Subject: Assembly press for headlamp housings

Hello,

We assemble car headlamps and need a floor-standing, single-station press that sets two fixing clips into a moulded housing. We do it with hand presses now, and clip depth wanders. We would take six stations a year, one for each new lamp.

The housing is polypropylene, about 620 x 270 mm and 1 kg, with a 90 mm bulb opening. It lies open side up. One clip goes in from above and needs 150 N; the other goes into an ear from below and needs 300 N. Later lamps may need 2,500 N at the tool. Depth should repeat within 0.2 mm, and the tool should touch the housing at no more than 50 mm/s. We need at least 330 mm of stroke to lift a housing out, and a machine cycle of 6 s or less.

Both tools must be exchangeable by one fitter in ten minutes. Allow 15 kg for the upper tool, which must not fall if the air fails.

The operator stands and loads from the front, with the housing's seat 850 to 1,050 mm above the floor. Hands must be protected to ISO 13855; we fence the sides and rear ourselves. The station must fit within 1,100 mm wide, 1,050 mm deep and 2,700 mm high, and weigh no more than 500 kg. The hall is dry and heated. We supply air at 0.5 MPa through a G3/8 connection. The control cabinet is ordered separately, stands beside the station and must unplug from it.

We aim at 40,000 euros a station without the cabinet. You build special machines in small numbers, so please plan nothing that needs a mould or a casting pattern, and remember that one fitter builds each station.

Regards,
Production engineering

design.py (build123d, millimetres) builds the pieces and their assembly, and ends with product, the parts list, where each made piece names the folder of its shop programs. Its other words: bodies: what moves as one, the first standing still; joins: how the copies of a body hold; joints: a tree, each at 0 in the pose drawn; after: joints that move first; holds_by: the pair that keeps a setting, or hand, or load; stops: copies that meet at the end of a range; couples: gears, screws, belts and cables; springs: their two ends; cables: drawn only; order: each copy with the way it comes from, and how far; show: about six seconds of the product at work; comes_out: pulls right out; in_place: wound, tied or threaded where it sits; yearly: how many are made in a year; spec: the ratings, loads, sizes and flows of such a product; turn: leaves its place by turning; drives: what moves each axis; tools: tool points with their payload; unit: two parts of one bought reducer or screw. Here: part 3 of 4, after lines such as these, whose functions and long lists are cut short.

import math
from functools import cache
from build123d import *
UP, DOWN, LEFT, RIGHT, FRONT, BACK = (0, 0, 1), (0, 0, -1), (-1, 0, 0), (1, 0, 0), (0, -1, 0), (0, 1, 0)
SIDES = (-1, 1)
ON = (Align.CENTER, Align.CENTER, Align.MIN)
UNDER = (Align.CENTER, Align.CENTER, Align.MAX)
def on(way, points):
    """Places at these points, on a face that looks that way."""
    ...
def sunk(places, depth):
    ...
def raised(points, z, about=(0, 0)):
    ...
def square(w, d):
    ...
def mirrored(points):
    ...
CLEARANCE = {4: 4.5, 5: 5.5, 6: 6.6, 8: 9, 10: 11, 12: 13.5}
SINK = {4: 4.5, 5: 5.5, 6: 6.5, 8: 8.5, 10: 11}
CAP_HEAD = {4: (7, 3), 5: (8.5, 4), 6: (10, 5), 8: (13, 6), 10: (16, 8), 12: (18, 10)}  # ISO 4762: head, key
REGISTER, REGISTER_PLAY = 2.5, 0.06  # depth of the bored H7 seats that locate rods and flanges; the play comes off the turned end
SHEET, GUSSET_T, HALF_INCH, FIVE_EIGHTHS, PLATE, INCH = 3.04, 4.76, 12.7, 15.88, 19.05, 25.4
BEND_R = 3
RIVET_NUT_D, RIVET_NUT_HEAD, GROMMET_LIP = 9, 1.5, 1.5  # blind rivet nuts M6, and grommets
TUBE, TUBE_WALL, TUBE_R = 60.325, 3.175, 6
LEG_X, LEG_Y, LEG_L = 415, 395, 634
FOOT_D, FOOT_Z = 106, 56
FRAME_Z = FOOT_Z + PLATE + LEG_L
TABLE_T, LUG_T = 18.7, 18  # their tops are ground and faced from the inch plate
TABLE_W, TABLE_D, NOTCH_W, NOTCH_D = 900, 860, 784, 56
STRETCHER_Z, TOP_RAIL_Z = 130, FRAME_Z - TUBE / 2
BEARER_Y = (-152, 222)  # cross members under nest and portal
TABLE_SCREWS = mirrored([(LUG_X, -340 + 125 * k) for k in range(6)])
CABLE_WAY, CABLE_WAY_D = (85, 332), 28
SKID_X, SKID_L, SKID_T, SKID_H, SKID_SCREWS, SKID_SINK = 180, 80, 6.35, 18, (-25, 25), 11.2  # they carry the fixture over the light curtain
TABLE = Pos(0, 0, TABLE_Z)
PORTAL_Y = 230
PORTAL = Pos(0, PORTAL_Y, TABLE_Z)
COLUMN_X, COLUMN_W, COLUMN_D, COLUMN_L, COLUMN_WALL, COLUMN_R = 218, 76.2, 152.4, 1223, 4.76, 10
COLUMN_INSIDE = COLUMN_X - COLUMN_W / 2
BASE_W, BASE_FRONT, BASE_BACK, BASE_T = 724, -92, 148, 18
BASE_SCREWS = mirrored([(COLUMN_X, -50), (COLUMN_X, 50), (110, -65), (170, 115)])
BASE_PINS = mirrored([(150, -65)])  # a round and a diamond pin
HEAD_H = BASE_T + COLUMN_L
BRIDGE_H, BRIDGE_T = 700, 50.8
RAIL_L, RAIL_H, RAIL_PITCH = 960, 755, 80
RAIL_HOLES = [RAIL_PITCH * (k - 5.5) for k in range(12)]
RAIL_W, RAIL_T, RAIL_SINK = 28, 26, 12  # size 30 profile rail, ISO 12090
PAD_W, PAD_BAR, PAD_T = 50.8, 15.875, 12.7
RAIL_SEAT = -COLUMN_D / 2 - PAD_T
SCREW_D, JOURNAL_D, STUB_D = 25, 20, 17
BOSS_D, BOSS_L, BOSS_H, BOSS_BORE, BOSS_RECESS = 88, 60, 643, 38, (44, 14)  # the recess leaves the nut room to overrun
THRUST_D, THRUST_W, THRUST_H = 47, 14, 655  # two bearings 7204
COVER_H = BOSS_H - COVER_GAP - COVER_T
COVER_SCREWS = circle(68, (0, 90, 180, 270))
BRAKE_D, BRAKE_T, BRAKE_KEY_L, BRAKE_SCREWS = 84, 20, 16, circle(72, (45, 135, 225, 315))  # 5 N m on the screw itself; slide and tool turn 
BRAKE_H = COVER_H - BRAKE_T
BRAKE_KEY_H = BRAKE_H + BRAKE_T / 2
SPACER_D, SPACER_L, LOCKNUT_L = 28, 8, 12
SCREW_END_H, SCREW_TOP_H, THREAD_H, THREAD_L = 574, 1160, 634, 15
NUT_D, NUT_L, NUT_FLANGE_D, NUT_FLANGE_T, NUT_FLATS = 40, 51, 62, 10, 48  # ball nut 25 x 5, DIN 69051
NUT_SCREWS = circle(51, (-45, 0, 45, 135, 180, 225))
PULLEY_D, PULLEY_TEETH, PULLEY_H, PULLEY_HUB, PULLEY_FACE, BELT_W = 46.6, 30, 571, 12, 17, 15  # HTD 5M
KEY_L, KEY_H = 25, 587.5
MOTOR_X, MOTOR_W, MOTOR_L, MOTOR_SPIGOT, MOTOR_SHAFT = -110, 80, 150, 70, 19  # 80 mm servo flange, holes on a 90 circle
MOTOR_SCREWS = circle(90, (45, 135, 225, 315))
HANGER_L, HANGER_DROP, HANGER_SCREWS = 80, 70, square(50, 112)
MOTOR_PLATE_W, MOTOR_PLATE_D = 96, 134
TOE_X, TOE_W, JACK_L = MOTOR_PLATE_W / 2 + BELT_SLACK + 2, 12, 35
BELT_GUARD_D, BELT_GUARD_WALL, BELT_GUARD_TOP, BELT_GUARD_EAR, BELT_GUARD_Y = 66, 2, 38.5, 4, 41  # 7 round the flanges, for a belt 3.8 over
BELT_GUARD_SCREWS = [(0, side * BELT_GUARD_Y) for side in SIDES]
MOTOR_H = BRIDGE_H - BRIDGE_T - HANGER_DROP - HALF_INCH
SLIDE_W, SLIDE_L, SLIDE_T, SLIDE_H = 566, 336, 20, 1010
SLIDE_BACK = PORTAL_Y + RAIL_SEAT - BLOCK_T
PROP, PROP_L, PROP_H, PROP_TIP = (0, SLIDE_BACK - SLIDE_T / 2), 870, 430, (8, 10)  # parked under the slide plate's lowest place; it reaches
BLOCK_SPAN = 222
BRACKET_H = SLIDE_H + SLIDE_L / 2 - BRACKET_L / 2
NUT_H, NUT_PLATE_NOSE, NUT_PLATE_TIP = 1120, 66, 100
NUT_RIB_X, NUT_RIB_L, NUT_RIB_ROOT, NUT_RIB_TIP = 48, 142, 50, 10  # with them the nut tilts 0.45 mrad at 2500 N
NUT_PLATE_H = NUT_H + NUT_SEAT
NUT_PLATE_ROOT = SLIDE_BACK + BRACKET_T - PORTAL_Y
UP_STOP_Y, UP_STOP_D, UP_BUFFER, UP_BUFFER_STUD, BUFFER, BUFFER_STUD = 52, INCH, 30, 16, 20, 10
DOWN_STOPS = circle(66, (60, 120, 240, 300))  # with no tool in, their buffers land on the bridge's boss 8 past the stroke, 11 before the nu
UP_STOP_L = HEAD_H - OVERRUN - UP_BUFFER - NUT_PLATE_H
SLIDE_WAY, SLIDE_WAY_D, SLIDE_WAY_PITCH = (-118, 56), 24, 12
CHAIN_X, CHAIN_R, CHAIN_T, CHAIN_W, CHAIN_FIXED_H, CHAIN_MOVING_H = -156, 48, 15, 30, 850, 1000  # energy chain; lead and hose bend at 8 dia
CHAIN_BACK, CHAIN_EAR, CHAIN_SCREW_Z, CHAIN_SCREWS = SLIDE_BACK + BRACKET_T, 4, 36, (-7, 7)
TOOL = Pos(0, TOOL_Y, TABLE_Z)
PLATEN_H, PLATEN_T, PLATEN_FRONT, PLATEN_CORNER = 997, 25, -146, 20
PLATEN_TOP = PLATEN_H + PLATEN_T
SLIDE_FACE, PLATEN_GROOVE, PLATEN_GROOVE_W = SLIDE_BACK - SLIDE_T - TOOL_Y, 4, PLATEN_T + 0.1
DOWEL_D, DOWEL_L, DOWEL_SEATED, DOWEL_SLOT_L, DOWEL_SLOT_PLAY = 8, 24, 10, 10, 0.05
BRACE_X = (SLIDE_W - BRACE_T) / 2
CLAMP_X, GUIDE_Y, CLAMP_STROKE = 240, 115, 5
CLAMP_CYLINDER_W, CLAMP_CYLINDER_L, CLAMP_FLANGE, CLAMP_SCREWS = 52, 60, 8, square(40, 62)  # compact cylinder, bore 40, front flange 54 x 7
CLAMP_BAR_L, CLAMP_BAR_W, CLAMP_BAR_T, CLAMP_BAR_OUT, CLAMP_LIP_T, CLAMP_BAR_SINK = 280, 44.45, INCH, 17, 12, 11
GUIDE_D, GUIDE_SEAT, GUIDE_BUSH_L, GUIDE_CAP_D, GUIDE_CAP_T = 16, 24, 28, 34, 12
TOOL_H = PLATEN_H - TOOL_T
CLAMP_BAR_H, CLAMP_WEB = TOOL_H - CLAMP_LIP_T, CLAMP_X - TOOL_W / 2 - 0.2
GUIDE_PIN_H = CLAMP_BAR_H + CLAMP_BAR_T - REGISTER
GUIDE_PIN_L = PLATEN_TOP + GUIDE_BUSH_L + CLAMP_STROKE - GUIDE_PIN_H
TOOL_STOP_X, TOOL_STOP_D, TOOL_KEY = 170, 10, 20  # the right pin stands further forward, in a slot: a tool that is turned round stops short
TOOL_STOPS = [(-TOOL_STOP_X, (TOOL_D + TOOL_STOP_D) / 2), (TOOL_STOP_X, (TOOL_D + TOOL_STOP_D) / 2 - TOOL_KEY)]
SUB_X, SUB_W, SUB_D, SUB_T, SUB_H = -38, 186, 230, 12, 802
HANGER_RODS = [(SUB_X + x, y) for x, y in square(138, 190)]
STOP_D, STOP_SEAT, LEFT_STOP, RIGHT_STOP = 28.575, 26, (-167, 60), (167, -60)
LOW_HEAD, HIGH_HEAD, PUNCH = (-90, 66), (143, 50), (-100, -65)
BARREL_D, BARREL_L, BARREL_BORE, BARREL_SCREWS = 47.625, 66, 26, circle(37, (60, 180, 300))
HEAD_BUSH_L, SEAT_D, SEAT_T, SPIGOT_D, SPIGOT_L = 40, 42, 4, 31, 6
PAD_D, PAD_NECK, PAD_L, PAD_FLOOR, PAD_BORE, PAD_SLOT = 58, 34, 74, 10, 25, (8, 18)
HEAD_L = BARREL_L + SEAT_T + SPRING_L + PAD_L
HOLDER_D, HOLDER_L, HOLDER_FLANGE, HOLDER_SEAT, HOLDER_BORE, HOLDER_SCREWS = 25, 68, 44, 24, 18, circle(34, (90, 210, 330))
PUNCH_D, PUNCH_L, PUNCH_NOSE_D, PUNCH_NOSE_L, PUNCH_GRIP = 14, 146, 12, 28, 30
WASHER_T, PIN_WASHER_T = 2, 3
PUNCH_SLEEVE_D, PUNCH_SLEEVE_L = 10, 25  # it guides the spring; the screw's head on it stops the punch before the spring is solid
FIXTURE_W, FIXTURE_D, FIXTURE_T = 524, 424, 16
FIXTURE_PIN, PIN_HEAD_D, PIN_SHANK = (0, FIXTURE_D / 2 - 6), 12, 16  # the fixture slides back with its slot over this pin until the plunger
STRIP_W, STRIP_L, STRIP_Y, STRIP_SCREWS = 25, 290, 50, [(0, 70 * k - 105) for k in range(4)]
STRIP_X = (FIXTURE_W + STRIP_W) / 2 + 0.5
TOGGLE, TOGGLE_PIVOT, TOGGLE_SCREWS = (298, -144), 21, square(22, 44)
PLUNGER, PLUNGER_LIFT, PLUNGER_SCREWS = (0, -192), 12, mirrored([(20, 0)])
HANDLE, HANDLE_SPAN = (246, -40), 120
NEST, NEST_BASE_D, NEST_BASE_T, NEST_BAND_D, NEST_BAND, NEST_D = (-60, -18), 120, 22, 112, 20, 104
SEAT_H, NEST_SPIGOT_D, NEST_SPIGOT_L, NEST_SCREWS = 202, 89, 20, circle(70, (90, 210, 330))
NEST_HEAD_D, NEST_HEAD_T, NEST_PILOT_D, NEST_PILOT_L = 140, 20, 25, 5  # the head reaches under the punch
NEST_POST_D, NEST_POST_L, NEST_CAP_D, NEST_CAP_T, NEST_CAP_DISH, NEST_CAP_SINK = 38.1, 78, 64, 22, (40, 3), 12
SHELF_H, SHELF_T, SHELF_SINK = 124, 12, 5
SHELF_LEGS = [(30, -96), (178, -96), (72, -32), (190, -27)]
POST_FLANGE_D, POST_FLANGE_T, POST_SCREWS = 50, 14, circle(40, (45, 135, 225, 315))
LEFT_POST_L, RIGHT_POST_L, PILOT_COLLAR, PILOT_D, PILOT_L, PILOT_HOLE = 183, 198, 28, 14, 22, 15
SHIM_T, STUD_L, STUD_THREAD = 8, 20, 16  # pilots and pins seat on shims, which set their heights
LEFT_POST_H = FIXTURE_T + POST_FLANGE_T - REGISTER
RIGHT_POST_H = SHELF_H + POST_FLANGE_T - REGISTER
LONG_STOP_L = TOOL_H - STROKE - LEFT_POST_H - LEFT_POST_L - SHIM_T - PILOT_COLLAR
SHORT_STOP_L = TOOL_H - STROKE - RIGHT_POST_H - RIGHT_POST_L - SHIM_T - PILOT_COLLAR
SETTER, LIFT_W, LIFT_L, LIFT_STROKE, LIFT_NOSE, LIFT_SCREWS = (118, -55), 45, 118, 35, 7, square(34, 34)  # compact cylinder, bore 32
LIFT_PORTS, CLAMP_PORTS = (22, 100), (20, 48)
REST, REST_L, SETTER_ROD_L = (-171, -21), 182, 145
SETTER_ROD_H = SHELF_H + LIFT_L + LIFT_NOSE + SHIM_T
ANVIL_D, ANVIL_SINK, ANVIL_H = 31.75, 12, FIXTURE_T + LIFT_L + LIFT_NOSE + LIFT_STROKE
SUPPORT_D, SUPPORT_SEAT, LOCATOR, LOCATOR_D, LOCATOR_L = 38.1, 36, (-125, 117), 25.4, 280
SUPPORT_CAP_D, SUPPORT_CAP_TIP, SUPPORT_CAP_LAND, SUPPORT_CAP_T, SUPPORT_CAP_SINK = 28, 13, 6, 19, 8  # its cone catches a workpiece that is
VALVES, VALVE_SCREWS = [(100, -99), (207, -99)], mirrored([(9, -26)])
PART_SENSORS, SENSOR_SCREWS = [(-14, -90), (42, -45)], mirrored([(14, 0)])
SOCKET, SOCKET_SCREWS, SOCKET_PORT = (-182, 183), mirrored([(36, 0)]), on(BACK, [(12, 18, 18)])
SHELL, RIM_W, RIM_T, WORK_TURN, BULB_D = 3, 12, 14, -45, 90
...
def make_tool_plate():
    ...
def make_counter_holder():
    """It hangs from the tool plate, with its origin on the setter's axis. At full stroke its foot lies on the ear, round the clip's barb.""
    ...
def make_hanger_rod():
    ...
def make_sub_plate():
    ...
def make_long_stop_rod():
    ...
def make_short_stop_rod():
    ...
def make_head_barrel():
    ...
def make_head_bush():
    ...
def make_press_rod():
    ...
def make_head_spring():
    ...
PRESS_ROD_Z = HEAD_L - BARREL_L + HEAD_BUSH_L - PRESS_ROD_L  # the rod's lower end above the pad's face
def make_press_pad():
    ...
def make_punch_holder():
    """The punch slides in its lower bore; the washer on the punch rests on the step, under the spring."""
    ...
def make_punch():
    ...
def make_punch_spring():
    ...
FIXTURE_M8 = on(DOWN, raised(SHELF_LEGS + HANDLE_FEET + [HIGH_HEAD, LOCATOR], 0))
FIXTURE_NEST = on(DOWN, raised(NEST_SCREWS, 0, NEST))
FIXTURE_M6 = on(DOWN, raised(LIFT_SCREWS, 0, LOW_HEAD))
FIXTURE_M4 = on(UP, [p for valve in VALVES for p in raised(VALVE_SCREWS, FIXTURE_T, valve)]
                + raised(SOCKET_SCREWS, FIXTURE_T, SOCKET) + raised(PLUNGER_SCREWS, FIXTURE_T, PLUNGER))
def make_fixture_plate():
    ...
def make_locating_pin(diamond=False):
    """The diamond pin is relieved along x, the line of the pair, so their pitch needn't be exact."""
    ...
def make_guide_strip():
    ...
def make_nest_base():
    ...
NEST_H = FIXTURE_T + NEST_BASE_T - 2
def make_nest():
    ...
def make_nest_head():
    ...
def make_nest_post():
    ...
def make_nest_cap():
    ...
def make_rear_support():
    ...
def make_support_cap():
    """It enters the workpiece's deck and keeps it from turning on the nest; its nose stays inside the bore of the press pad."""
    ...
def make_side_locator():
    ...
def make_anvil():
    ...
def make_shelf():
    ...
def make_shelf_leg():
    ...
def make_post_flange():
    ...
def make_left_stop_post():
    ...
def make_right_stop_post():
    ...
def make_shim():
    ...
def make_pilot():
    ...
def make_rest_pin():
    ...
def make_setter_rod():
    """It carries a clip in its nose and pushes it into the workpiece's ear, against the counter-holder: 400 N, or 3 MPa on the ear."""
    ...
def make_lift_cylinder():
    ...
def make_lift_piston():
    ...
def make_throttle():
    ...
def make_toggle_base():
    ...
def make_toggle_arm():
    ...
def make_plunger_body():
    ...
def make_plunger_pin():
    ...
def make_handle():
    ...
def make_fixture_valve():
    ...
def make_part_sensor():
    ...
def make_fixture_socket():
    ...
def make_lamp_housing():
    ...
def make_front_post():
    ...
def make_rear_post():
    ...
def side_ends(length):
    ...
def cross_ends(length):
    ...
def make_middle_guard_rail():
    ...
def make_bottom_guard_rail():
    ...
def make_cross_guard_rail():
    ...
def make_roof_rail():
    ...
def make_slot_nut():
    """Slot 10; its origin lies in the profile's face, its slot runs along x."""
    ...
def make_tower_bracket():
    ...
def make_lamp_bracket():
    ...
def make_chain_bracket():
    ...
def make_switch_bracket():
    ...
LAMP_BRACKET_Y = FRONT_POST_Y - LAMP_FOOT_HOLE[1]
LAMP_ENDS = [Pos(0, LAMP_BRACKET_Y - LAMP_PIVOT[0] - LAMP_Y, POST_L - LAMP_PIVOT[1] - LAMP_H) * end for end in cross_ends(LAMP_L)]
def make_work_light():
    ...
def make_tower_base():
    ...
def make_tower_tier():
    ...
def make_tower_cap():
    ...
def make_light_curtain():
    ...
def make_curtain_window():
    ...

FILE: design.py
SCREEN_HOLES = on(DOWN, [(SCREEN_W - PROFILE / 2, side * SCREEN_PITCH / 2, 0) for side in SIDES])


def make_front_screen():
    """It closes the gap beside the light curtain's window. Its bent edge reaches back past the beams; both sides take the same piece."""
    bend = SHEET + BEND_R + 1
    with BuildPart() as screen:
        extrude(angle_section(SCREEN_W, SCREEN_EDGE), SCREEN_EDGE_L / 2, both=True)
        block(SCREEN_W - bend, SCREEN_PITCH + TABLE_T, SHEET, ((SCREEN_W + bend) / 2, 0, 0))
        drilled(SCREEN_HOLES, CLEARANCE[8], SHEET)
    return screen.part


# ================================================================ Controls
def make_proximity_switch():
    with BuildPart() as switch:
        stepped((10.5, 4), (12, 54), (9, 6))
    return switch.part


def make_junction_box():
    w, d, h = JUNCTION_SIZE
    with BuildPart() as box:
        block(w, d, h)
        fillet(box.edges().filter_by(Axis.Z), 5)
        block(w + 32, 24, 4)
        # sockets for the cabinet's three leads: Han 10B for 24 V and signals, M12 for the screened encoder lead, M23 for the motor
        block(94, 12, 36, (-40, d / 2 + 6, 38))
        block(64, 10, 26, (-40, d / 2 + 7, 43), Mode.SUBTRACT)
        for x, size in ((32, 12), (POWER_PORT[0], 23)):
            with Locations(*on(BACK, [(x, d / 2, 56)])):
                Cylinder(size / 2, 12, align=ON)
            drilled(on(BACK, [(x, d / 2 + 12, 56)]), size - 4, 10)
        drilled(on(UP, raised(JUNCTION_PORTS, h)), 12, 10)
        drilled(on(UP, raised([POWER_PORT], h)), 23, 10)
        drilled(on(UP, raised(JUNCTION_SCREWS, 4)), CLEARANCE[5], 4)
    return box.part


def make_plug(thread, d, length):
    with BuildPart() as plug:
        stepped((thread, 8), (d, 12), (d - 2, length - 22), (d - 6, 10), start=-8)
    return plug.part


def make_air_set():
    """Shut-off valve, filter-regulator with gauge, and pressure switch; its back lies at x = 0."""
    with BuildPart() as unit:
        block(4, 100, 56, (2, 0, -44))
        block(44, 130, 40, (26, 0, -54))
        with Locations((28, 0, -14)):
            Cylinder(17, 50, align=ON)
        with Locations((28, 0, -54)):
            Cylinder(19, 90, align=UNDER)
        with Locations(*on(RIGHT, [(48, 0, -34)])):
            Cylinder(20, AIR_SET_OUT - 48, align=ON)
        with Locations(*on(BACK, [(26, 65, -34)])):
            Cylinder(11, 30, align=ON)
        drilled(on(BACK, [(26, 95, -34)]), 16.7, 12)  # inlet G3/8
        drilled(on(RIGHT, [(4, y, 0) for y in AIR_SET_SCREWS]), CLEARANCE[6], 4)
    return unit.part


def make_valve_block(height):
    with BuildPart() as valves:
        block(86, 44, 4)
        block(58, 44, 26)
        for x in (-19, 0, 19):
            block(17, 36, height - 26, (x, 0, 26))
        drilled(on(UP, raised(VALVE_BLOCK_SCREWS, 4)), CLEARANCE[5], 4)
    return valves.part


def make_chain_end():
    """The chain hangs from z = 0; its ear lies at y = 0."""
    with BuildPart() as end:
        block(24, CHAIN_W, 24, (0, CHAIN_W / 2, 0))
        block(24, CHAIN_EAR, CHAIN_SCREW_Z + 8, (0, CHAIN_EAR / 2, 0))
        drilled(on(UP, [(0, k * CHAIN_W / 3, 24) for k in (1, 2)]), 6.2, 24)  # they grip lead and hose
        drilled(on(BACK, [(x, CHAIN_EAR, CHAIN_SCREW_Z) for x in CHAIN_SCREWS]), CLEARANCE[4], CHAIN_EAR)
    return end.part


def make_splitter():
    with BuildPart() as splitter:
        block(88, 24, 3)
        block(56, 24, 20)
        drilled(on(UP, raised(SPLITTER_SCREWS, 3)), CLEARANCE[6], 3)
    return splitter.part


BUTTON_SEATS = on(UP, [(k * BUTTON_PITCH, -BUTTON_BOX[1] / 2, BUTTON_BOX[2] / 2) for k in (-1, 0, 1)])
BUTTON_GLAND = on(BACK, [(0, 0, BUTTON_WAY_Z)])


def make_button_box():
    """Its back lies at y = 0, on the front rail, which its gland reaches into."""
    w, d, h = BUTTON_BOX
    with BuildPart() as box:
        block(w, d, h, (0, -d / 2, -h / 2))
        fillet(box.edges().filter_by(Axis.Z), 5)
        block(w + 46, 4, 24, (0, -2, -12))
        block(w - 8, d - 8, h - 6, (0, -d / 2, 3 - h / 2), Mode.SUBTRACT)
        with Locations(*BUTTON_SEATS):
            Cylinder(15, 9, align=UNDER)  # ring nuts
        with Locations(*BUTTON_GLAND):
            Cylinder(8, 14, align=ON)
        drilled(sunk(BUTTON_GLAND, -14), 5.2, 18)
        drilled(on(FRONT, [(x, -4, 0) for x in BUTTON_BOX_SCREWS]), CLEARANCE[6], 4)
        drilled(BUTTON_SEATS, 22, 30)
    return box.part


def make_start_button():
    """Its shroud keeps an elbow, a knee or a laid-down workpiece off it."""
    with BuildPart() as button:
        stepped((22, 28), (48, 26), start=-28)
        drilled(top(26), 43, 23)
        stepped((20, 7), (30, 8), start=3)
        fillet(rims(button, (30, 18)), 4)
    return button.part


def make_key_switch():
    with BuildPart() as switch:
        stepped((22, 28), (29, 6), (18, 8), start=-28)
        block(2, 8, 1.5, (0, 0, 12.5), Mode.SUBTRACT)
    return switch.part


def make_button(d, height):
    with BuildPart() as button:
        stepped((22, 28), (29, 6), (20, height - 16), (d, 10), start=-28)
        fillet(rims(button, (d, height)), 4)
    return button.part


def make_grommet(d, wall, bore, ways=((0, 0),)):
    """A lip on one side of the wall, a barb on the other."""
    with BuildPart() as grommet:
        stepped((d + 1.6, 2), (d, wall), (d + 6, GROMMET_LIP), start=-wall - 2)
        chamfer(rims(grommet, (d + 1.6, -wall - 2)), 1.2)
        drilled(on(UP, raised(ways, GROMMET_LIP)), bore, wall + 4)
    return grommet.part


def make_cable_saddle():
    # Leads run through it along y; the tie that draws them tight is left out
    with BuildPart() as saddle:
        block(29, 25, 1.5)
        block(29, 6, 15)
        block(26, 6, 12, (0, 0, 1.5), Mode.SUBTRACT)
    return saddle.part


def make_earth_lug():
    with BuildPart() as lug:
        stepped((12, 1))
        block(7, EARTH_LUG_L, 1, (0, EARTH_LUG_L / 2, 0))
        block(7, 12, 7, (0, EARTH_LUG_L - 6, 0))
        drilled(top(1), 6.4, 1)
    return lug.part


# ================================================================ Fasteners
def key_socket(z, key, depth):
    with BuildSketch(Plane.XY.offset(z - depth), mode=Mode.PRIVATE) as socket:
        RegularPolygon(key / 2, 6, major_radius=False)
    return socket.sketch


@cache
def make_cap_screw(d, length):
    head, key = CAP_HEAD[d]
    with BuildPart() as screw:
        stepped((d, length), (head, d), start=-length)
        chamfer(rims(screw, (d, -length), (head, d)), min(0.6, d / 10))
        extrude(key_socket(d, key, 0.55 * d), d, mode=Mode.SUBTRACT)
    return screw.part


def make_button_screw():
    with BuildPart() as screw:
        stepped((8, 20), (14, 0.7), start=-20)
        with Locations((0, 0, 0.7)):
            Cone(7, 4, 3.7, align=ON)
        chamfer(rims(screw, (8, -20)), 0.6)
        extrude(key_socket(4.4, 5, 2.6), 3, mode=Mode.SUBTRACT)
    return screw.part


def make_countersunk_screw():
    """M5 x 16; its origin lies in the head's top."""
    with BuildPart() as screw:
        stepped((5, 16), start=-16)
        Cone(2.5, SKID_SINK / 2, 3.1, align=UNDER)
        chamfer(rims(screw, (5, -16)), 0.5)
        extrude(key_socket(0, 3, 1.9), 3, mode=Mode.SUBTRACT)
    return screw.part


def make_set_screw(d, length):
    with BuildPart() as screw:
        stepped((d, length), start=-length)
        chamfer(rims(screw, (d, -length)), 0.6)
        extrude(key_socket(0, d / 2, d / 2), 3, mode=Mode.SUBTRACT)
    return screw.part


@cache
def make_thin_nut(d, flats, height):
    with BuildPart() as nut:
        with BuildSketch():
            RegularPolygon(flats / 2, 6, major_radius=False)
            Circle(d / 2, mode=Mode.SUBTRACT)
        extrude(amount=height)
    return nut.part


def make_rivet_nut():
    # The bulge that setting raises behind the wall is left out
    with BuildPart() as nut:
        stepped((RIVET_NUT_D, 14.5), (13, RIVET_NUT_HEAD), start=-14.5)
        drilled(top(RIVET_NUT_HEAD), 7, 7)
        drilled(top(RIVET_NUT_HEAD), 6, 16)
    return nut.part


@cache
def make_dowel(d, length):
    with BuildPart() as dowel:
        stepped((d, length))
        chamfer(rims(dowel, (d, 0), (d, length)), d / 10)
    return dowel.part


# ================================================================ Where the copies stand
def frame(origin, x, z):
    return Plane(origin=origin, x_dir=x, z_dir=z).location


def within(outer, places):
    """The places, as each of the outer frames carries them."""
    return [a * b for a in (outer if isinstance(outer, list) else [outer]) for b in places]


def standing(outer, points, z, about=(0, 0)):
    return [outer * Pos(*p) for p in raised(points, z, about)]


def gusset_at(x, y, z, along, up):
    """In the corner between the leg at (x, y) and a rail's face at height z."""
    return frame(Vector(x, y, z) + Vector(along) * (TUBE / 2), along, Vector(along).cross(Vector(up)))


FLOOR, TURNED = Pos(0, 0, 0), Rot(0, 0, 180)
LEGS = square(2 * LEG_X, 2 * LEG_Y)
RAILS = [PORTAL * Pos(side * COLUMN_X, RAIL_SEAT, RAIL_H) * Rot(90, 0, 0) for side in SIDES]
BLOCKS = within(RAILS, [Pos(0, SLIDE_H - RAIL_H + side * BLOCK_SPAN / 2, 0) for side in SIDES])
SLIDE = TABLE * Pos(0, SLIDE_BACK, SLIDE_H)
MOTOR = PORTAL * Pos(MOTOR_X, 0, MOTOR_H)
PLATEN = TOOL * Pos(0, 0, PLATEN_H)
CLAMPS = standing(TOOL, mirrored([(CLAMP_X, 0)]), PLATEN_TOP)
HEADS = [TOOL * Pos(*LOW_HEAD, SUB_H), TOOL * Pos(*HIGH_HEAD, TOOL_H)]
HOLDER = TOOL * Pos(*PUNCH, SUB_H - HOLDER_L)
PUNCH_TOP = HOLDER * Pos(0, 0, PUNCH_GRIP)
LATCH = TOOL * Pos(CLAMP_X, 0, CLAMP_BAR_H) * LATCH_HOLE
HANGERS = [MOTOR * Pos(0, y, HALF_INCH) for x, y in HANGER_SCREWS if x > 0]
CHAIN_ENDS = [TABLE * Pos(CHAIN_X, CHAIN_BACK + CHAIN_W, CHAIN_FIXED_H) * TURNED, TABLE * Pos(CHAIN_X + 2 * CHAIN_R, CHAIN_BACK, CHAIN_MOVING_H)]
LIFTS = [TOOL * Pos(*SETTER, SHELF_H), TOOL * Pos(*LOW_HEAD, FIXTURE_T)]
FLANGES = [TOOL * Pos(*LEFT_STOP, FIXTURE_T), TOOL * Pos(*RIGHT_STOP, SHELF_H)]
TOGGLES = [TOOL * Pos(-TOGGLE[0], TOGGLE[1], 0), TOOL * Pos(*TOGGLE, 0) * TURNED]
STRIPS = standing(TOOL, mirrored([(STRIP_X, STRIP_Y)]), 0)
WORK = TOOL * Pos(*NEST, SEAT_H) * Rot(0, 0, WORK_TURN)
FRONT_POSTS, REAR_POSTS = (standing(TABLE, mirrored([(GUARD_X, y)]), 0) for y in (FRONT_POST_Y, REAR_POST_Y))
BOTTOM_RAILS, MIDDLE_RAILS = (standing(TABLE, mirrored([(GUARD_X, GUARD_SIDE_Y)]), h) for h in RAIL_LEVELS)
CROSS_RAILS = [TABLE * Pos(0, REAR_POST_Y, h) for h in RAIL_LEVELS] + [TABLE * Pos(0, y, ROOF_H) for y in ROOF_CROSS_Y]
TOWER_FOOT = TABLE * frame((TOWER_X, FRONT_POST_Y - PROFILE / 2 - SHEET, POST_L + PROFILE + SHEET), BACK, DOWN)
TOWER = TOWER_FOOT * frame((TOWER_SEAT, 0, 0), RIGHT, DOWN)
LAMP = TABLE * Pos(0, LAMP_Y, LAMP_H)
LAMP_FEET = [TABLE * frame((side * (LAMP_L / 2 + LAMP_FOOT_HOLE[0]), FRONT_POST_Y, POST_L), RIGHT, DOWN) for side in SIDES]
TOWER_FEET = [TABLE * frame((TOWER_X + side * TOWER_FIXING, FRONT_POST_Y - PROFILE / 2, ROOF_H), RIGHT, FRONT) for side in SIDES]
SPLITTER = TABLE * frame((SPLITTER_X, FRONT_POST_Y + PROFILE / 2, ROOF_H), RIGHT, BACK)
CURTAINS = [Pos(0, CURTAIN_Y, FRAME_Z + RIVET_NUT_HEAD), TABLE * Pos(0, CURTAIN_Y, POST_L) * Rot(180, 0, 0)]
SCREENS = [TABLE * frame((side * (TABLE_W / 2 - SCREEN_W), -TABLE_D / 2 - SHEET, (ROOF_H - TABLE_T / 2) / 2), (side, 0, 0), BACK) for side in SIDES]
SWITCH_Y = SLIDE_BACK + 2  # the gap is set by the switch's nuts

SWITCHES = [TABLE * frame((SWITCH_OUT - COLUMN_INSIDE, SWITCH_Y, h), RIGHT, BACK) for h in SWITCH_LEVELS]
SWITCH_SEAT = PORTAL_Y + SWITCH_FACE - SWITCH_Y
BOX = PORTAL * Pos(*JUNCTION, BASE_T)
VALVE_BLOCKS = [TABLE * Pos(*VALVE_BLOCK, 0), TOOL * Pos(*CLAMP_VALVE, PLATEN_TOP)]
BUTTON_BOXES = [Pos(side * BUTTON_X, -LEG_Y - TUBE / 2 - RIVET_NUT_HEAD, TOP_RAIL_Z) for side in SIDES]
BUTTONS = within(BUTTON_BOXES, BUTTON_SEATS)
AIR_SET = Pos(LEG_X + TUBE / 2 + RIVET_NUT_HEAD, AIR_SET_Y, TOP_RAIL_Z)
SCREW_KEY, MOTOR_KEY = STUB_D / 2 - 3, MOTOR_SHAFT / 2 - 3.5  # floors of the keyways
FRONT_RAIL = Pos(0, -LEG_Y, TOP_RAIL_Z)
PILOTS = [TOOL * Pos(*LEFT_STOP, LEFT_POST_H + LEFT_POST_L + SHIM_T), TOOL * Pos(*RIGHT_STOP, RIGHT_POST_H + RIGHT_POST_L + SHIM_T)]
SETTER_ROD, REST_PIN = TOOL * Pos(*SETTER, SETTER_ROD_H), TOOL * Pos(*REST, FIXTURE_T + SHIM_T)
# Cable saddles, and the pieces that they stick to
SADDLES = [(PORTAL * frame((15 - COLUMN_INSIDE, COLUMN_D / 2, BRIDGE_H - BRIDGE_T / 2), RIGHT, BACK), "Bridge-1"),
           *((PORTAL * frame((-COLUMN_INSIDE, 40, h), UP, RIGHT), "Left column-1") for h in SWITCH_LEVELS),
           (PORTAL * Pos(-163, 20, BASE_T), "Portal base-1"),
           *((frame((x, y, FRAME_Z - TUBE), RIGHT, DOWN), f"Cross rail-{k}") for x in (CURTAIN_LEAD_X, BUTTON_X, -BUTTON_X) for k, y in enumerate(BEARER_Y, 4)),
           (TABLE * frame((15 - GUARD_CROSS_L / 2, REAR_POST_Y - PROFILE / 2, MID_RAIL_H), RIGHT, FRONT), "Cross guard rail-2"),
           *((TABLE * frame((-GUARD_CROSS_L / 2, y, ROOF_H), UP, RIGHT), "Roof rail-1") for y in (50, 250))]

PLACES = {
    "Leg": standing(FLOOR, LEGS, FOOT_Z + PLATE),
    "Foot plate": standing(FLOOR, LEGS, FOOT_Z),
    "Side rail": [Pos(side * LEG_X, 0, z) for z in (STRETCHER_Z, TOP_RAIL_Z) for side in SIDES],
    "Cross rail": [Pos(0, side * LEG_Y, STRETCHER_Z) for side in SIDES] + [Pos(0, y, TOP_RAIL_Z) for y in (LEG_Y, *BEARER_Y)],
    "Front rail": [FRONT_RAIL],
    "Rivet nut": within(FRONT_RAIL, CURTAIN_HOLES + BUTTON_BOX_HOLES) + within(Pos(LEG_X, 0, TOP_RAIL_Z), AIR_SET_HOLES),
    "Frame gusset": [gusset_at(x, y, FRAME_Z - TUBE, way, DOWN) for x, y in LEGS for way in (RIGHT if x < 0 else LEFT, BACK if y < 0 else FRONT)]
    + [gusset_at(LEG_X, -LEG_Y, STRETCHER_Z + TUBE / 2, way, UP) for way in (LEFT, BACK)],
    "Table lug": [Pos(x, y, FRAME_Z - LUG_T) * (TURNED if x < 0 else FLOOR) for x, y in TABLE_SCREWS],
    "Levelling foot": standing(FLOOR, LEGS, 0),
    "Foot nut": standing(FLOOR, LEGS, FOOT_Z - 8),
    "Table plate": [TABLE],
    "Slide prop": standing(TABLE, [PROP], PROP_H - PROP_L),
    "Prop nut": standing(TABLE, [PROP], 0),
    "Skid": standing(TABLE, mirrored([(SKID_X, NOTCH_D - TABLE_D / 2)]), 0),
    "Skid screw": within(TABLE, sunk(SKID_HOLES, -SKID_T)),
    "Portal base": [PORTAL],
    "Left column": [PORTAL * Pos(-COLUMN_X, 0, BASE_T)],
    "Right column": [PORTAL * Pos(COLUMN_X, 0, BASE_T)],
    "Portal head": [PORTAL * Pos(0, 0, HEAD_H)],
    "Column rib": [PORTAL * frame((side * COLUMN_X, COLUMN_D / 2, BASE_T), BACK, RIGHT) for side in SIDES],
    "Bridge": [PORTAL * Pos(0, 0, BRIDGE_H - BRIDGE_T / 2)],
    "Bridge boss": [PORTAL * Pos(0, 0, BOSS_H)],
    "Motor hanger": HANGERS,
    "Jack nut": within(HANGERS, on(RIGHT, [(TOE_X + TOE_W, 0, -HALF_INCH / 2)])),
    "Jack screw": within(HANGERS, on(RIGHT, [(MOTOR_PLATE_W / 2 + JACK_L, 0, -HALF_INCH / 2)])),
    "Rail pad": [RAILS[0] * Pos(0, 0, -PAD_T) * TURNED, RAILS[1] * Pos(0, 0, -PAD_T)],
    "Profile rail": RAILS,
    "Rail block": BLOCKS,
    "Block seal": BLOCKS,
    "Ball screw": [PORTAL * Pos(0, 0, SCREW_END_H)],
    "Ball nut": [PORTAL * Pos(0, 0, NUT_H)],
    "Thrust inner ring": [PORTAL * Pos(0, 0, THRUST_H + k * THRUST_W) for k in (1, 0)],
    "Thrust outer ring": [PORTAL * Pos(0, 0, THRUST_H + k * THRUST_W) for k in (1, 0)],
    "Bearing spacer": [PORTAL * Pos(0, 0, THRUST_H - SPACER_L)],
    "Bearing cover": [PORTAL * Pos(0, 0, COVER_H)],
    "Screw brake": [PORTAL * Pos(0, 0, BRAKE_H)],
    "Brake disc": [PORTAL * Pos(0, 0, BRAKE_H)],
    "Brake key": [PORTAL * Pos(SCREW_KEY, 0, BRAKE_KEY_H)],
    "Locknut": [PORTAL * Pos(0, 0, THRUST_H - SPACER_L - LOCKNUT_L)],
    "End washer": within(HEADS, [Pos(0, 0, HEAD_BUSH_L - BARREL_L)]) + within(HEADS, bottom(PRESS_ROD_Z - PAD_FLOOR - HEAD_L)),
    "Screw pulley": [PORTAL * Pos(0, 0, PULLEY_H)],
    "Motor pulley": [PORTAL * Pos(MOTOR_X, 0, PULLEY_H)],
    "Screw key": [PORTAL * Pos(SCREW_KEY, 0, KEY_H)],
    "Motor key": [PORTAL * Pos(MOTOR_X + MOTOR_KEY, 0, KEY_H)],
    "Set screw": within(PORTAL, on(RIGHT, [(x + 6, 0, PULLEY_H + PULLEY_HUB / 2 + 1) for x in (SCREW_KEY + 5, MOTOR_X + MOTOR_KEY + 6)])),
    "Toothed belt": [PORTAL * Pos(MOTOR_X / 2, 0, PULLEY_H + PULLEY_HUB + 1.5 + PULLEY_FACE / 2)],
    "Servo motor": [MOTOR],
    "Servo rotor": [MOTOR],
    "Motor plate": [MOTOR],
    "Belt guard": [MOTOR],
    "Pulley cover": [MOTOR],
    "Slot washer": standing(MOTOR, HANGER_SCREWS, -1.6),
    "Slide plate": [SLIDE],
    "Slide dowel": within(SLIDE, sunk(NUT_BRACKET_DOWELS + PLATEN_DOWELS, DOWEL_SEATED)),
    "Nut bracket": [TABLE * Pos(0, SLIDE_BACK, BRACKET_H)],
    "Nut plate": [PORTAL * Pos(0, 0, NUT_PLATE_H)],
    "Nut rib": [PORTAL * frame((side * NUT_RIB_X, NUT_PLATE_ROOT, NUT_PLATE_H), BACK, RIGHT) for side in SIDES],
    "Up stop": [PORTAL * Pos(0, UP_STOP_Y, NUT_PLATE_H)],
    "Up buffer": [PORTAL * Pos(0, UP_STOP_Y, NUT_PLATE_H + UP_STOP_L)],
    "Buffer": within(PORTAL, on(DOWN, raised(DOWN_STOPS, NUT_PLATE_H - PLATE))),
    "Platen": [PLATEN],
    "Platen brace": standing(TOOL, mirrored([(BRACE_X, SLIDE_FACE)]), PLATEN_TOP),
    "Tool stop pin": standing(PLATEN, TOOL_STOPS, -14),
    "Clamp bar": [TOOL * Pos(-CLAMP_X, 0, CLAMP_BAR_H) * TURNED, TOOL * Pos(CLAMP_X, 0, CLAMP_BAR_H)],
    "Guide bush": standing(TOOL, GUIDES, PLATEN_TOP),
    "Guide pin": standing(TOOL, GUIDES, GUIDE_PIN_H),
    "Latch body": [LATCH],
    "Latch pin": [LATCH],
    "Clamp cylinder": CLAMPS,
    "Clamp piston": CLAMPS,
    "Throttle": within(CLAMPS, on(BACK, [(0, CLAMP_CYLINDER_W / 2, z) for z in CLAMP_PORTS])) + within(LIFTS, on(BACK, [(0, LIFT_W / 2, z) for z in LIFT_PORTS])),
    "Clamp valve": VALVE_BLOCKS[1:],
    "Tool plate": [TOOL * Pos(0, 0, TOOL_H)],
    "Hanger rod": standing(TOOL, HANGER_RODS, SUB_H + SUB_T - REGISTER),
    "Sub-plate": [TOOL * Pos(0, 0, SUB_H)],
    "Long stop rod": [TOOL * Pos(*LEFT_STOP, TOOL_H - LONG_STOP_L)],
    "Short stop rod": [TOOL * Pos(*RIGHT_STOP, TOOL_H - SHORT_STOP_L)],
    "Head barrel": sunk(HEADS, BARREL_L),
    "Head bush": sunk(HEADS, BARREL_L),
    "Press rod": sunk(HEADS, HEAD_L - PRESS_ROD_Z),
    "Head spring": sunk(HEADS, HEAD_L - PAD_L),
    "Press pad": sunk(HEADS, HEAD_L),
    "Punch holder": [HOLDER],
    "Punch": sunk([PUNCH_TOP], PUNCH_L),
    "Punch washer": [PUNCH_TOP],
    "Punch sleeve": sunk([PUNCH_TOP], -PIN_WASHER_T),
    "Punch spring": sunk([PUNCH_TOP], -PIN_WASHER_T),
    "Counter-holder": [TOOL * Pos(0, 0, TOOL_H) * COUNTER],
    "Fixture plate": [TOOL],
    "Round pin": standing(TOOL, [FIXTURE_PIN], 0) + standing(PORTAL, BASE_PINS[:1], 0),
    "Diamond pin": standing(PORTAL, BASE_PINS[1:], 0),
    "Pin washer": within(TOOL, on(DOWN, raised([FIXTURE_PIN], -TABLE_T))) + within(PORTAL, on(DOWN, raised(BASE_PINS, -TABLE_T))),
    "Guide strip": STRIPS,
    "Toggle base": TOGGLES,
    "Toggle arm": TOGGLES,
    "Plunger body": standing(TOOL, [PLUNGER], FIXTURE_T),
    "Plunger pin": standing(TOOL, [PLUNGER], FIXTURE_T),
    "Handle": standing(TOOL, mirrored([HANDLE]), FIXTURE_T),
    "Nest base": standing(TOOL, [NEST], FIXTURE_T),
    "Nest": standing(TOOL, [NEST], NEST_H),
    "Nest head": standing(TOOL, [NEST], SEAT_H - NEST_HEAD_T),
    "Nest post": standing(TOOL, [NEST], SEAT_H + NEST_SPIGOT_L),
    "Nest cap": standing(TOOL, [NEST], SEAT_H + NEST_SPIGOT_L + NEST_POST_L),
    "Rear support": standing(TOOL, [HIGH_HEAD], FIXTURE_T - REGISTER),
    "Support cap": standing(TOOL, [HIGH_HEAD], SUPPORT_H),
    "Side locator": standing(TOOL, [LOCATOR], FIXTURE_T),
    "Shelf": [TOOL * Pos(0, 0, SHELF_H)],
    "Shelf leg": standing(TOOL, SHELF_LEGS, FIXTURE_T - REGISTER),
    "Post flange": FLANGES,
    "Left stop post": standing(TOOL, [LEFT_STOP], LEFT_POST_H),
    "Right stop post": standing(TOOL, [RIGHT_STOP], RIGHT_POST_H),
    "Pilot": PILOTS,
    "Lift cylinder": LIFTS,
    "Lift piston": [LIFTS[0], LIFTS[1] * Pos(0, 0, LIFT_STROKE)],
    "Setter rod": [SETTER_ROD],
    "Anvil": standing(TOOL, [LOW_HEAD], ANVIL_H),
    "Rest pin": [REST_PIN],
    "Shim": sunk([*PILOTS, SETTER_ROD, REST_PIN], SHIM_T),
    "Fixture valve": standing(TOOL, VALVES, FIXTURE_T),
    "Part sensor": standing(TOOL, PART_SENSORS, SHELF_H),
    "Fixture socket": standing(TOOL, [SOCKET], FIXTURE_T),
    "Lamp housing": [WORK],
    "Front post": FRONT_POSTS,
    "Rear post": REAR_POSTS,
    "Bottom guard rail": BOTTOM_RAILS,
    "Guard spacer": within(BOTTOM_RAILS, [Pos(0, y, -PROFILE / 2) for y in FLOOR_SCREWS]),
    "Middle guard rail": MIDDLE_RAILS,
    "Cross guard rail": CROSS_RAILS,
    "Roof rail": standing(TABLE, mirrored([(GUARD_X, 0)]), ROOF_H),
    # Their heads lie under the lips of the crossing profile, and are tightened through its key hole.
    "Rail end screw": sunk(within(BOTTOM_RAILS + MIDDLE_RAILS, side_ends(GUARD_SIDE_L)) + within(CROSS_RAILS, cross_ends(GUARD_CROSS_L)), -LIP),
    "Post end screw": within(FRONT_POSTS + REAR_POSTS, top(POST_L + LIP)),
    "Slot nut": TOWER_FEET + LAMP_FEET + standing(SPLITTER, SPLITTER_SCREWS, 0) + standing(CURTAINS[1], CURTAIN_SCREWS, 0),
    "Tower bracket": [TOWER_FOOT],
    "Tower base": [TOWER],
    **{f"{colour} tier": [TOWER * Pos(0, 0, TOWER_BASE + k * TOWER_TIER)] for k, colour in enumerate(("Green", "Red", "Yellow"))},
    "Tower cap": [TOWER * Pos(0, 0, TOWER_BASE + 3 * TOWER_TIER)],
    "Lamp bracket": [TABLE * frame((side * LAMP_L / 2, LAMP_BRACKET_Y, POST_L), (side, 0, 0), DOWN) for side in SIDES],
    "Work light": [LAMP],
    "Light curtain": CURTAINS,
    "Curtain window": CURTAINS,
    "Front screen": SCREENS,
    "Splitter": [SPLITTER],
    "Switch bracket": [PORTAL * frame((-COLUMN_INSIDE, SWITCH_FACE, h), BACK, RIGHT) for h in SWITCH_LEVELS],
    "Proximity switch": SWITCHES,
    "Switch nut": [switch * Pos(0, 0, SWITCH_SEAT + z) for z in (SHEET, -6) for switch in SWITCHES],
    "Junction box": [BOX],
    "Signal plug": standing(BOX, JUNCTION_PORTS, JUNCTION_SIZE[2]) + within(MOTOR, on(DOWN, [MOTOR_ENCODER])) + within(TOOL * Pos(*SOCKET, FIXTURE_T), SOCKET_PORT),
    "Power plug": standing(BOX, [POWER_PORT], JUNCTION_SIZE[2]) + within(MOTOR, on(DOWN, [MOTOR_POWER])),
    "Grommet": standing(TABLE, [CABLE_WAY], BASE_T),
    "Rail grommet": within(FRONT_RAIL, CURTAIN_WAY + BUTTON_WAYS),
    "Slide grommet": [SLIDE * frame((SLIDE_WAY[0], 0, SLIDE_WAY[1]), RIGHT, BACK)],
    "Tower grommet": within(TOWER, bottom(-SHEET)),
    "Cable saddle": [place for place, _ in SADDLES],
    "Earth lug": standing(PORTAL, [EARTH], BASE_T),
    "Air set": [AIR_SET],
    "Valve block": VALVE_BLOCKS[:1],
    "Chain bracket": [PORTAL * frame((-COLUMN_INSIDE, *COLUMN_BRACKETS[-1]), BACK, RIGHT)],
    "Chain end": CHAIN_ENDS,
    "Button box": BUTTON_BOXES,
    "Start button": [BUTTONS[0], BUTTONS[5]],
    "Emergency stop": BUTTONS[2:4],
    "Key switch": BUTTONS[1:2],
    "Reset button": BUTTONS[4:5],
}

# Socket cap screws ISO 4762: thread, length, the faces that their heads bear on
# All screws, set screws and studs of the drive, the slide, the tools and the cylinders go in with medium thread locker.
SCREWS = {
    "Table screw": (10, 25, standing(TABLE, TABLE_SCREWS, -SINK[10])),
    "Portal screw": (12, 35, within(PORTAL, on(DOWN, raised(BASE_SCREWS, -TABLE_T)))),
    "Rail screw": (8, 25, within(RAILS, [Pos(0, y, RAIL_T - RAIL_SINK) for y in RAIL_HOLES])),
    "Block screw": (10, 25, within(SLIDE, sunk(BLOCK_SCREWS, SINK[10]))),
    "Nut bracket screw": (10, 25, within(SLIDE, sunk(NUT_BRACKET_SCREWS, SINK[10]))),
    "Platen screw": (10, 25, within(SLIDE, sunk(PLATEN_SCREWS, SINK[10]))),
    "Brace screw": (8, 25, within(SLIDE, sunk(BRACE_SCREWS, SINK[8]))),
    "Brace foot screw": (8, 30, within(PLATEN, sunk(BRACE_FEET, SINK[8]))),
    "Up stop screw": (8, 35, within(PORTAL, on(DOWN, [(0, UP_STOP_Y, NUT_PLATE_H - PLATE)]))),
    "Ball nut screw": (6, 20, standing(PORTAL, NUT_SCREWS, NUT_H + NUT_FLANGE_T)),
    "Cover screw": (6, 20, within(PORTAL, on(DOWN, raised(COVER_SCREWS, COVER_H + SINK[6])))),
    "Brake screw": (4, 25, within(PORTAL, on(DOWN, raised(BRAKE_SCREWS, BRAKE_H + SINK[4])))),
    "End screw": (8, 16, sunk(PLACES["End washer"][:2], -WASHER_T)),
    "Motor screw": (6, 20, within(MOTOR, on(DOWN, raised(MOTOR_SCREWS, -10)))),
    "Motor plate screw": (8, 25, within(MOTOR, on(DOWN, raised(HANGER_SCREWS, -1.6)))),
    "Belt guard screw": (4, 12, standing(MOTOR, BELT_GUARD_SCREWS, HALF_INCH + BELT_GUARD_EAR) + within(MOTOR, sunk(PULLEY_COVER_HOLES, -BELT_GUARD_EAR))),
    "Chain screw": (4, 10, within(CHAIN_ENDS, on(BACK, [(x, CHAIN_EAR, CHAIN_SCREW_Z) for x in CHAIN_SCREWS]))),
    "Clamp cylinder screw": (5, 16, within(CLAMPS, standing(FLOOR, CLAMP_SCREWS, CLAMP_FLANGE))),
    "Clamp bar screw": (8, 25, within(PLACES["Clamp bar"], bottom(CLAMP_BAR_SINK))),
    "Guide screw": (8, 80, within(PLACES["Guide pin"], top(GUIDE_PIN_L + GUIDE_CAP_T - SINK[8]))),
    "Clamp valve screw": (5, 12, standing(VALVE_BLOCKS[1], VALVE_BLOCK_SCREWS, 4)),
    "Hanger screw": (8, 20, standing(TOOL, HANGER_RODS, PLATEN_H - SINK[8])),
    "Sub-plate screw": (8, 25, within(TOOL, on(DOWN, raised(HANGER_RODS, SUB_H)))),
    "Stop rod screw": (8, 20, standing(TOOL, [LEFT_STOP, RIGHT_STOP], PLATEN_H - SINK[8])),
    "Counter-holder screw": (6, 20, standing(TOOL, COUNTER_FIXINGS, PLATEN_H - SINK[6])),
    "Punch screw": (6, 35, sunk(PLACES["Punch sleeve"], -PUNCH_SLEEVE_L)),
    "Low tool screw": (5, 16, standing(TOOL, BARREL_SCREWS, SUB_H + SUB_T - SINK[5], LOW_HEAD) + standing(TOOL, HOLDER_SCREWS, SUB_H + SUB_T - SINK[5], PUNCH)),
    "High tool screw": (5, 20, standing(TOOL, BARREL_SCREWS, PLATEN_H - SINK[5], HIGH_HEAD)),
    "Pad screw": (8, 25, sunk(PLACES["End washer"][2:], -WASHER_T)),
    "Pin screw": (6, 12, sunk(PLACES["Pin washer"], -PIN_WASHER_T)),
    "Support screw": (8, 20, within(TOOL, sunk(FIXTURE_M8, SINK[8]))),
    "Support cap screw": (5, 20, standing(TOOL, [HIGH_HEAD], SUPPORT_H + SUPPORT_CAP_T - SUPPORT_CAP_SINK)),
    "Nest screw": (8, 45, within(TOOL, sunk(FIXTURE_NEST, SINK[8]))),
    "Nest cap screw": (8, 140, within(PLACES["Nest cap"], top(NEST_CAP_T - NEST_CAP_SINK))),
    "Anvil cylinder screw": (6, 20, within(TOOL, sunk(FIXTURE_M6, SINK[6]))),
    "Anvil screw": (8, 25, standing(TOOL, [LOW_HEAD], SEAT_H - ANVIL_SINK)),
    "Setter screw": (6, 25, within(LIFTS[0], on(DOWN, raised(LIFT_SCREWS, -SHELF_T)))),
    "Shelf screw": (8, 20, standing(TOOL, SHELF_LEGS, SHELF_H - SHELF_SINK)),
    "Post screw": (8, 20, within(FLANGES, bottom(SINK[8] - spigot(STOP_SEAT)[1]))),
    "Flange screw": (4, 25, within(FLANGES, standing(FLOOR, POST_SCREWS, POST_FLANGE_T))),
    "Fitting screw": (4, 12, within(TOOL, sunk(FIXTURE_M4, -5))),
    "Sensor screw": (4, 12, within(PLACES["Part sensor"], standing(FLOOR, SENSOR_SCREWS, 5))),
    "Strip screw": (6, 20, within(STRIPS, standing(FLOOR, STRIP_SCREWS, FIVE_EIGHTHS - SINK[6]))),
    "Toggle screw": (5, 12, within(TOGGLES, standing(FLOOR, TOGGLE_SCREWS, 4))),
    "Box screw": (5, 12, standing(BOX, JUNCTION_SCREWS, 4) + standing(VALVE_BLOCKS[0], VALVE_BLOCK_SCREWS, 4)),
    "Earth screw": (6, 10, standing(PORTAL, [EARTH], BASE_T + 1)),
    "Column screw": (5, 10, within(PORTAL, on(RIGHT, [(SHEET - COLUMN_INSIDE, y, h) for y, h in COLUMN_SCREWS]))),
    "Guard screw": (8, 50, within(BOTTOM_RAILS, [Pos(0, y, PROFILE / 2 - SLOT_DEPTH) for y in FLOOR_SCREWS])),
    "Slot screw": (6, 12, sunk(TOWER_FEET + LAMP_FEET, -SHEET) + standing(SPLITTER, SPLITTER_SCREWS, 3)),
    "Lamp screw": (6, 16, within(LAMP, sunk(LAMP_ENDS, -SHEET))),
    "Tower screw": (4, 10, within(TOWER, on(DOWN, raised(TOWER_SCREWS, -SHEET)))),
    "Curtain screw": (6, 30, within(CURTAINS, standing(FLOOR, CURTAIN_SCREWS, CURTAIN_GRIP))),
    "Screen screw": (8, 16, within(SCREENS, SCREEN_HOLES)),
    "Button box screw": (6, 20, within(BUTTON_BOXES, on(FRONT, [(x, -4, 0) for x in BUTTON_BOX_SCREWS]))),
    "Air set screw": (6, 20, within(AIR_SET, on(RIGHT, [(4, y, 0) for y in AIR_SET_SCREWS]))),
}
PLACES.update({name: places for name, (_, _, places) in SCREWS.items()})


def copies(name, piece=None):
    piece = piece or make_cap_screw(*SCREWS[name][:2])
    return [place * piece for place in PLACES[name]]


if __name__ == "__main__":
    assembly = Compound(children=[
        *copies("Leg", make_leg()),  # Leg

        *copies("Foot plate", make_foot_plate()),  # Foot plate
        *copies("Side rail", make_side_rail()),  # Side rail
        *copies("Cross rail", make_cross_rail()),  # Cross rail
        *copies("Front rail", make_front_rail()),  # Front rail
        *copies("Rivet nut", make_rivet_nut()),  # Rivet nut
        *copies("Frame gusset", make_frame_gusset()),  # Frame gusset
        *copies("Table lug", make_table_lug()),  # Table lug
        *copies("Levelling foot", make_foot()),  # Levelling foot
        *copies("Foot nut", make_thin_nut(16, 24, 8)),  # Foot nut
        *copies("Table plate", make_table_plate()),  # Table plate
        *copies("Skid", make_skid()),  # Skid
        *copies("Skid screw", make_countersunk_screw()),  # Skid screw
        *copies("Slide prop", make_slide_prop()),  # Slide prop
        *copies("Prop nut", make_thin_nut(16, 24, 8)),  # Prop nut
        *copies("Portal base", make_portal_base()),  # Portal base
        *copies("Left column", make_left_column()),  # Left column
        *copies("Right column", make_right_column()),  # Right column
        *copies("Portal head", make_portal_head()),  # Portal head
        *copies("Column rib", make_column_rib()),  # Column rib
        *copies("Bridge", make_bridge()),  # Bridge
        *copies("Bridge boss", make_bridge_boss()),  # Bridge boss
        *copies("Motor hanger", make_motor_hanger()),  # Motor hanger
        *copies("Rail pad", make_rail_pad()),  # Rail pad
        *copies("Profile rail", make_profile_rail()),  # Profile rail
        *copies("Rail block", make_rail_block()),  # Rail block
        *copies("Block seal", make_block_seal()),  # Block seal
        *copies("Ball screw", make_ball_screw()),  # Ball screw
        *copies("Ball nut", make_ball_nut()),  # Ball nut
        *copies("Thrust inner ring", make_ring(JOURNAL_D, 28.6, THRUST_W)),  # Thrust inner ring
        *copies("Thrust outer ring", make_ring(28.66, THRUST_D, THRUST_W, 0.3)),  # Thrust outer ring
        *copies("Bearing spacer", make_bearing_spacer()),  # Bearing spacer
        *copies("Bearing cover", make_bearing_cover()),  # Bearing cover
        *copies("Screw brake", make_screw_brake()),  # Screw brake
        *copies("Brake disc", make_brake_disc()),  # Brake disc
        *copies("Brake key", make_key(5, BRAKE_KEY_L)),  # Brake key
        *copies("Locknut", make_locknut()),  # Locknut
        *copies("End washer", make_ring(8.4, 24, WASHER_T)),  # End washer
        *copies("Screw pulley", make_pulley(STUB_D, 5)),  # Screw pulley
        *copies("Motor pulley", make_pulley(MOTOR_SHAFT, 6)),  # Motor pulley
        *copies("Screw key", make_key(5)),  # Screw key
        *copies("Motor key", make_key(6)),  # Motor key
        *copies("Set screw", make_set_screw(5, 6)),  # Set screw
        *copies("Toothed belt", make_belt()),  # Toothed belt
        *copies("Servo motor", make_servo_motor()),  # Servo motor
        *copies("Servo rotor", make_servo_rotor()),  # Servo rotor
        *copies("Motor plate", make_motor_plate()),  # Motor plate
        *copies("Belt guard", make_belt_guard()),  # Belt guard
        *copies("Pulley cover", make_pulley_cover()),  # Pulley cover
        *copies("Jack nut", make_thin_nut(6, 10, 3)),  # Jack nut
        *copies("Jack screw", make_set_screw(6, JACK_L)),  # Jack screw
        *copies("Slot washer", make_ring(8.4, 16, 1.6)),  # Slot washer
        *copies("Slide plate", make_slide_plate()),  # Slide plate
        *copies("Slide dowel", make_dowel(DOWEL_D, DOWEL_L)),  # Slide dowel
        *copies("Nut bracket", make_nut_bracket()),  # Nut bracket
        *copies("Nut plate", make_nut_plate()),  # Nut plate
        *copies("Nut rib", make_nut_rib()),  # Nut rib
        *copies("Up stop", make_up_stop()),  # Up stop
        *copies("Up buffer", make_buffer(UP_BUFFER, 8, UP_BUFFER_STUD)),  # Up buffer
        *copies("Buffer", make_buffer(BUFFER, 6, BUFFER_STUD)),  # Buffer
        *copies("Platen", make_platen()),  # Platen
        *copies("Platen brace", make_platen_brace()),  # Platen brace
        *copies("Tool stop pin", make_dowel(TOOL_STOP_D, 28)),  # Tool stop pin
        *copies("Clamp bar", make_clamp_bar()),  # Clamp bar
        *copies("Guide bush", make_guide_bush()),  # Guide bush
        *copies("Guide pin", make_guide_pin()),  # Guide pin
        *copies("Latch body", make_latch_body()),  # Latch body
        *copies("Latch pin", make_latch_pin()),  # Latch pin
        *copies("Clamp cylinder", make_clamp_cylinder()),  # Clamp cylinder
        *copies("Clamp piston", make_clamp_piston()),  # Clamp piston
        *copies("Throttle", make_throttle()),  # Throttle
        *copies("Clamp valve", make_valve_block(50)),  # Clamp valve
        *copies("Tool plate", make_tool_plate()),  # Tool plate
        *copies("Hanger rod", make_hanger_rod()),  # Hanger rod
        *copies("Sub-plate", make_sub_plate()),  # Sub-plate
        *copies("Long stop rod", make_long_stop_rod()),  # Long stop rod
        *copies("Short stop rod", make_short_stop_rod()),  # Short stop rod
        *copies("Head barrel", make_head_barrel()),  # Head barrel
        *copies("Head bush", make_head_bush()),  # Head bush
        *copies("Press rod", make_press_rod()),  # Press rod
        *copies("Head spring", make_head_spring()),  # Head spring
        *copies("Press pad", make_press_pad()),  # Press pad
        *copies("Punch holder", make_punch_holder()),  # Punch holder
        *copies("Punch", make_punch()),  # Punch
        *copies("Punch washer", make_ring(6.4, 17, PIN_WASHER_T)),  # Punch washer
        *copies("Punch sleeve", make_ring(6.4, PUNCH_SLEEVE_D, PUNCH_SLEEVE_L)),  # Punch sleeve
        *copies("Punch spring", make_punch_spring()),  # Punch spring
        *copies("Counter-holder", make_counter_holder()),  # Counter-holder
        *copies("Fixture plate", make_fixture_plate()),  # Fixture plate
        *copies("Round pin", make_locating_pin()),  # Round pin
        *copies("Diamond pin", make_locating_pin(diamond=True)),  # Diamond pin
        *copies("Pin washer", make_ring(6.4, 17, PIN_WASHER_T)),  # Pin washer
        *copies("Guide strip", make_guide_strip()),  # Guide strip
        *copies("Toggle base", make_toggle_base()),  # Toggle base
        *copies("Toggle arm", make_toggle_arm()),  # Toggle arm
        *copies("Plunger body", make_plunger_body()),  # Plunger body
        *copies("Plunger pin", make_plunger_pin()),  # Plunger pin
        *copies("Handle", make_handle()),  # Handle
        *copies("Nest base", make_nest_base()),  # Nest base
        *copies("Nest", make_nest()),  # Nest
        *copies("Nest head", make_nest_head()),  # Nest head
        *copies("Nest post", make_nest_post()),  # Nest post
        *copies("Nest cap", make_nest_cap()),  # Nest cap
        *copies("Rear support", make_rear_support()),  # Rear support
        *copies("Support cap", make_support_cap()),  # Support cap
        *copies("Side locator", make_side_locator()),  # Side locator
        *copies("Shelf", make_shelf()),  # Shelf
        *copies("Shelf leg", make_shelf_leg()),  # Shelf leg
        *copies("Post flange", make_post_flange()),  # Post flange
        *copies("Left stop post", make_left_stop_post()),  # Left stop post
        *copies("Right stop post", make_right_stop_post()),  # Right stop post
        *copies("Pilot", make_pilot()),  # Pilot
        *copies("Lift cylinder", make_lift_cylinder()),  # Lift cylinder
        *copies("Lift piston", make_lift_piston()),  # Lift piston
        *copies("Setter rod", make_setter_rod()),  # Setter rod
        *copies("Anvil", make_anvil()),  # Anvil
        *copies("Rest pin", make_rest_pin()),  # Rest pin
        *copies("Shim", make_shim()),  # Shim
        *copies("Fixture valve", make_fixture_valve()),  # Fixture valve
        *copies("Part sensor", make_part_sensor()),  # Part sensor
        *copies("Fixture socket", make_fixture_socket()),  # Fixture socket
        *copies("Lamp housing", make_lamp_housing()),  # Lamp housing
        *copies("Front post", make_front_post()),  # Front post
        *copies("Rear post", make_rear_post()),  # Rear post
        *copies("Bottom guard rail", make_bottom_guard_rail()),  # Bottom guard rail
        *copies("Guard spacer", make_ring(8.4, 13, SLOT_DEPTH)),  # Guard spacer
        *copies("Middle guard rail", make_middle_guard_rail()),  # Middle guard rail
        *copies("Cross guard rail", make_cross_guard_rail()),  # Cross guard rail
        *copies("Roof rail", make_roof_rail()),  # Roof rail
        *copies("Rail end screw", make_button_screw()),  # Rail end screw
        *copies("Post end screw", make_button_screw()),  # Post end screw
        *copies("Slot nut", make_slot_nut()),  # Slot nut
        *copies("Tower bracket", make_tower_bracket()),  # Tower bracket
        *copies("Tower base", make_tower_base()),  # Tower base
        *copies("Green tier", make_tower_tier()),  # Green tier
        *copies("Red tier", make_tower_tier()),  # Red tier
        *copies("Yellow tier", make_tower_tier()),  # Yellow tier
        *copies("Tower cap", make_tower_cap()),  # Tower cap
        *copies("Lamp bracket", make_lamp_bracket()),  # Lamp bracket
        *copies("Work light", make_work_light()),  # Work light
        *copies("Light curtain", make_light_curtain()),  # Light curtain
        *copies("Curtain window", make_curtain_window()),  # Curtain window
        *copies("Front screen", make_front_screen()),  # Front screen
        *copies("Splitter", make_splitter()),  # Splitter
        *copies("Switch bracket", make_switch_bracket()),  # Switch bracket
        *copies("Proximity switch", make_proximity_switch()),  # Proximity switch
        *copies("Switch nut", make_thin_nut(12, 18, 6)),  # Switch nut
        *copies("Junction box", make_junction_box()),  # Junction box
        *copies("Signal plug", make_plug(12, 15, PLUG_L)),  # Signal plug
        *copies("Power plug", make_plug(23, 26, POWER_PLUG_L)),  # Power plug
        *copies("Grommet", make_grommet(CABLE_WAY_D, TABLE_T + BASE_T, 23)),  # Grommet
        *copies("Rail grommet", make_grommet(CURTAIN_WAY_D, TUBE_WALL, 5.2)),  # Rail grommet
        *copies("Slide grommet", make_grommet(SLIDE_WAY_D, SLIDE_T, 6.2, mirrored([(SLIDE_WAY_PITCH / 2, 0)]))),  # Slide grommet
        *copies("Tower grommet", make_grommet(TOWER_WAY_D, SHEET, 5.2)),  # Tower grommet
        *copies("Cable saddle", make_cable_saddle()),  # Cable saddle
        *copies("Earth lug", make_earth_lug()),  # Earth lug
        *copies("Air set", make_air_set()),  # Air set
        *copies("Valve block", make_valve_block(85)),  # Valve block
        *copies("Chain bracket", make_chain_bracket()),  # Chain bracket
        *copies("Chain end", make_chain_end()),  # Chain end
        *copies("Button box", make_button_box()),  # Button box
        *copies("Emergency stop", make_button(40, 26)),  # Emergency stop
        *copies("Start button", make_start_button()),  # Start button
        *copies("Key switch", make_key_switch()),  # Key switch
        *copies("Reset button", make_button(26, 18)),  # Reset button
        *copies("Table screw"),  # Table screw
        *copies("Portal screw"),  # Portal screw
        *copies("Rail screw"),  # Rail screw
        *copies("Block screw"),  # Block screw
        *copies("Nut bracket screw"),  # Nut bracket screw
        *copies("Platen screw"),  # Platen screw
        *copies("Brace screw"),  # Brace screw
        *copies("Brace foot screw"),  # Brace foot screw
        *copies("Up stop screw"),  # Up stop screw
        *copies("Ball nut screw"),  # Ball nut screw
        *copies("Cover screw"),  # Cover screw
        *copies("Brake screw"),  # Brake screw
        *copies("End screw"),  # End screw
        *copies("Motor screw"),  # Motor screw
        *copies("Motor plate screw"),  # Motor plate screw
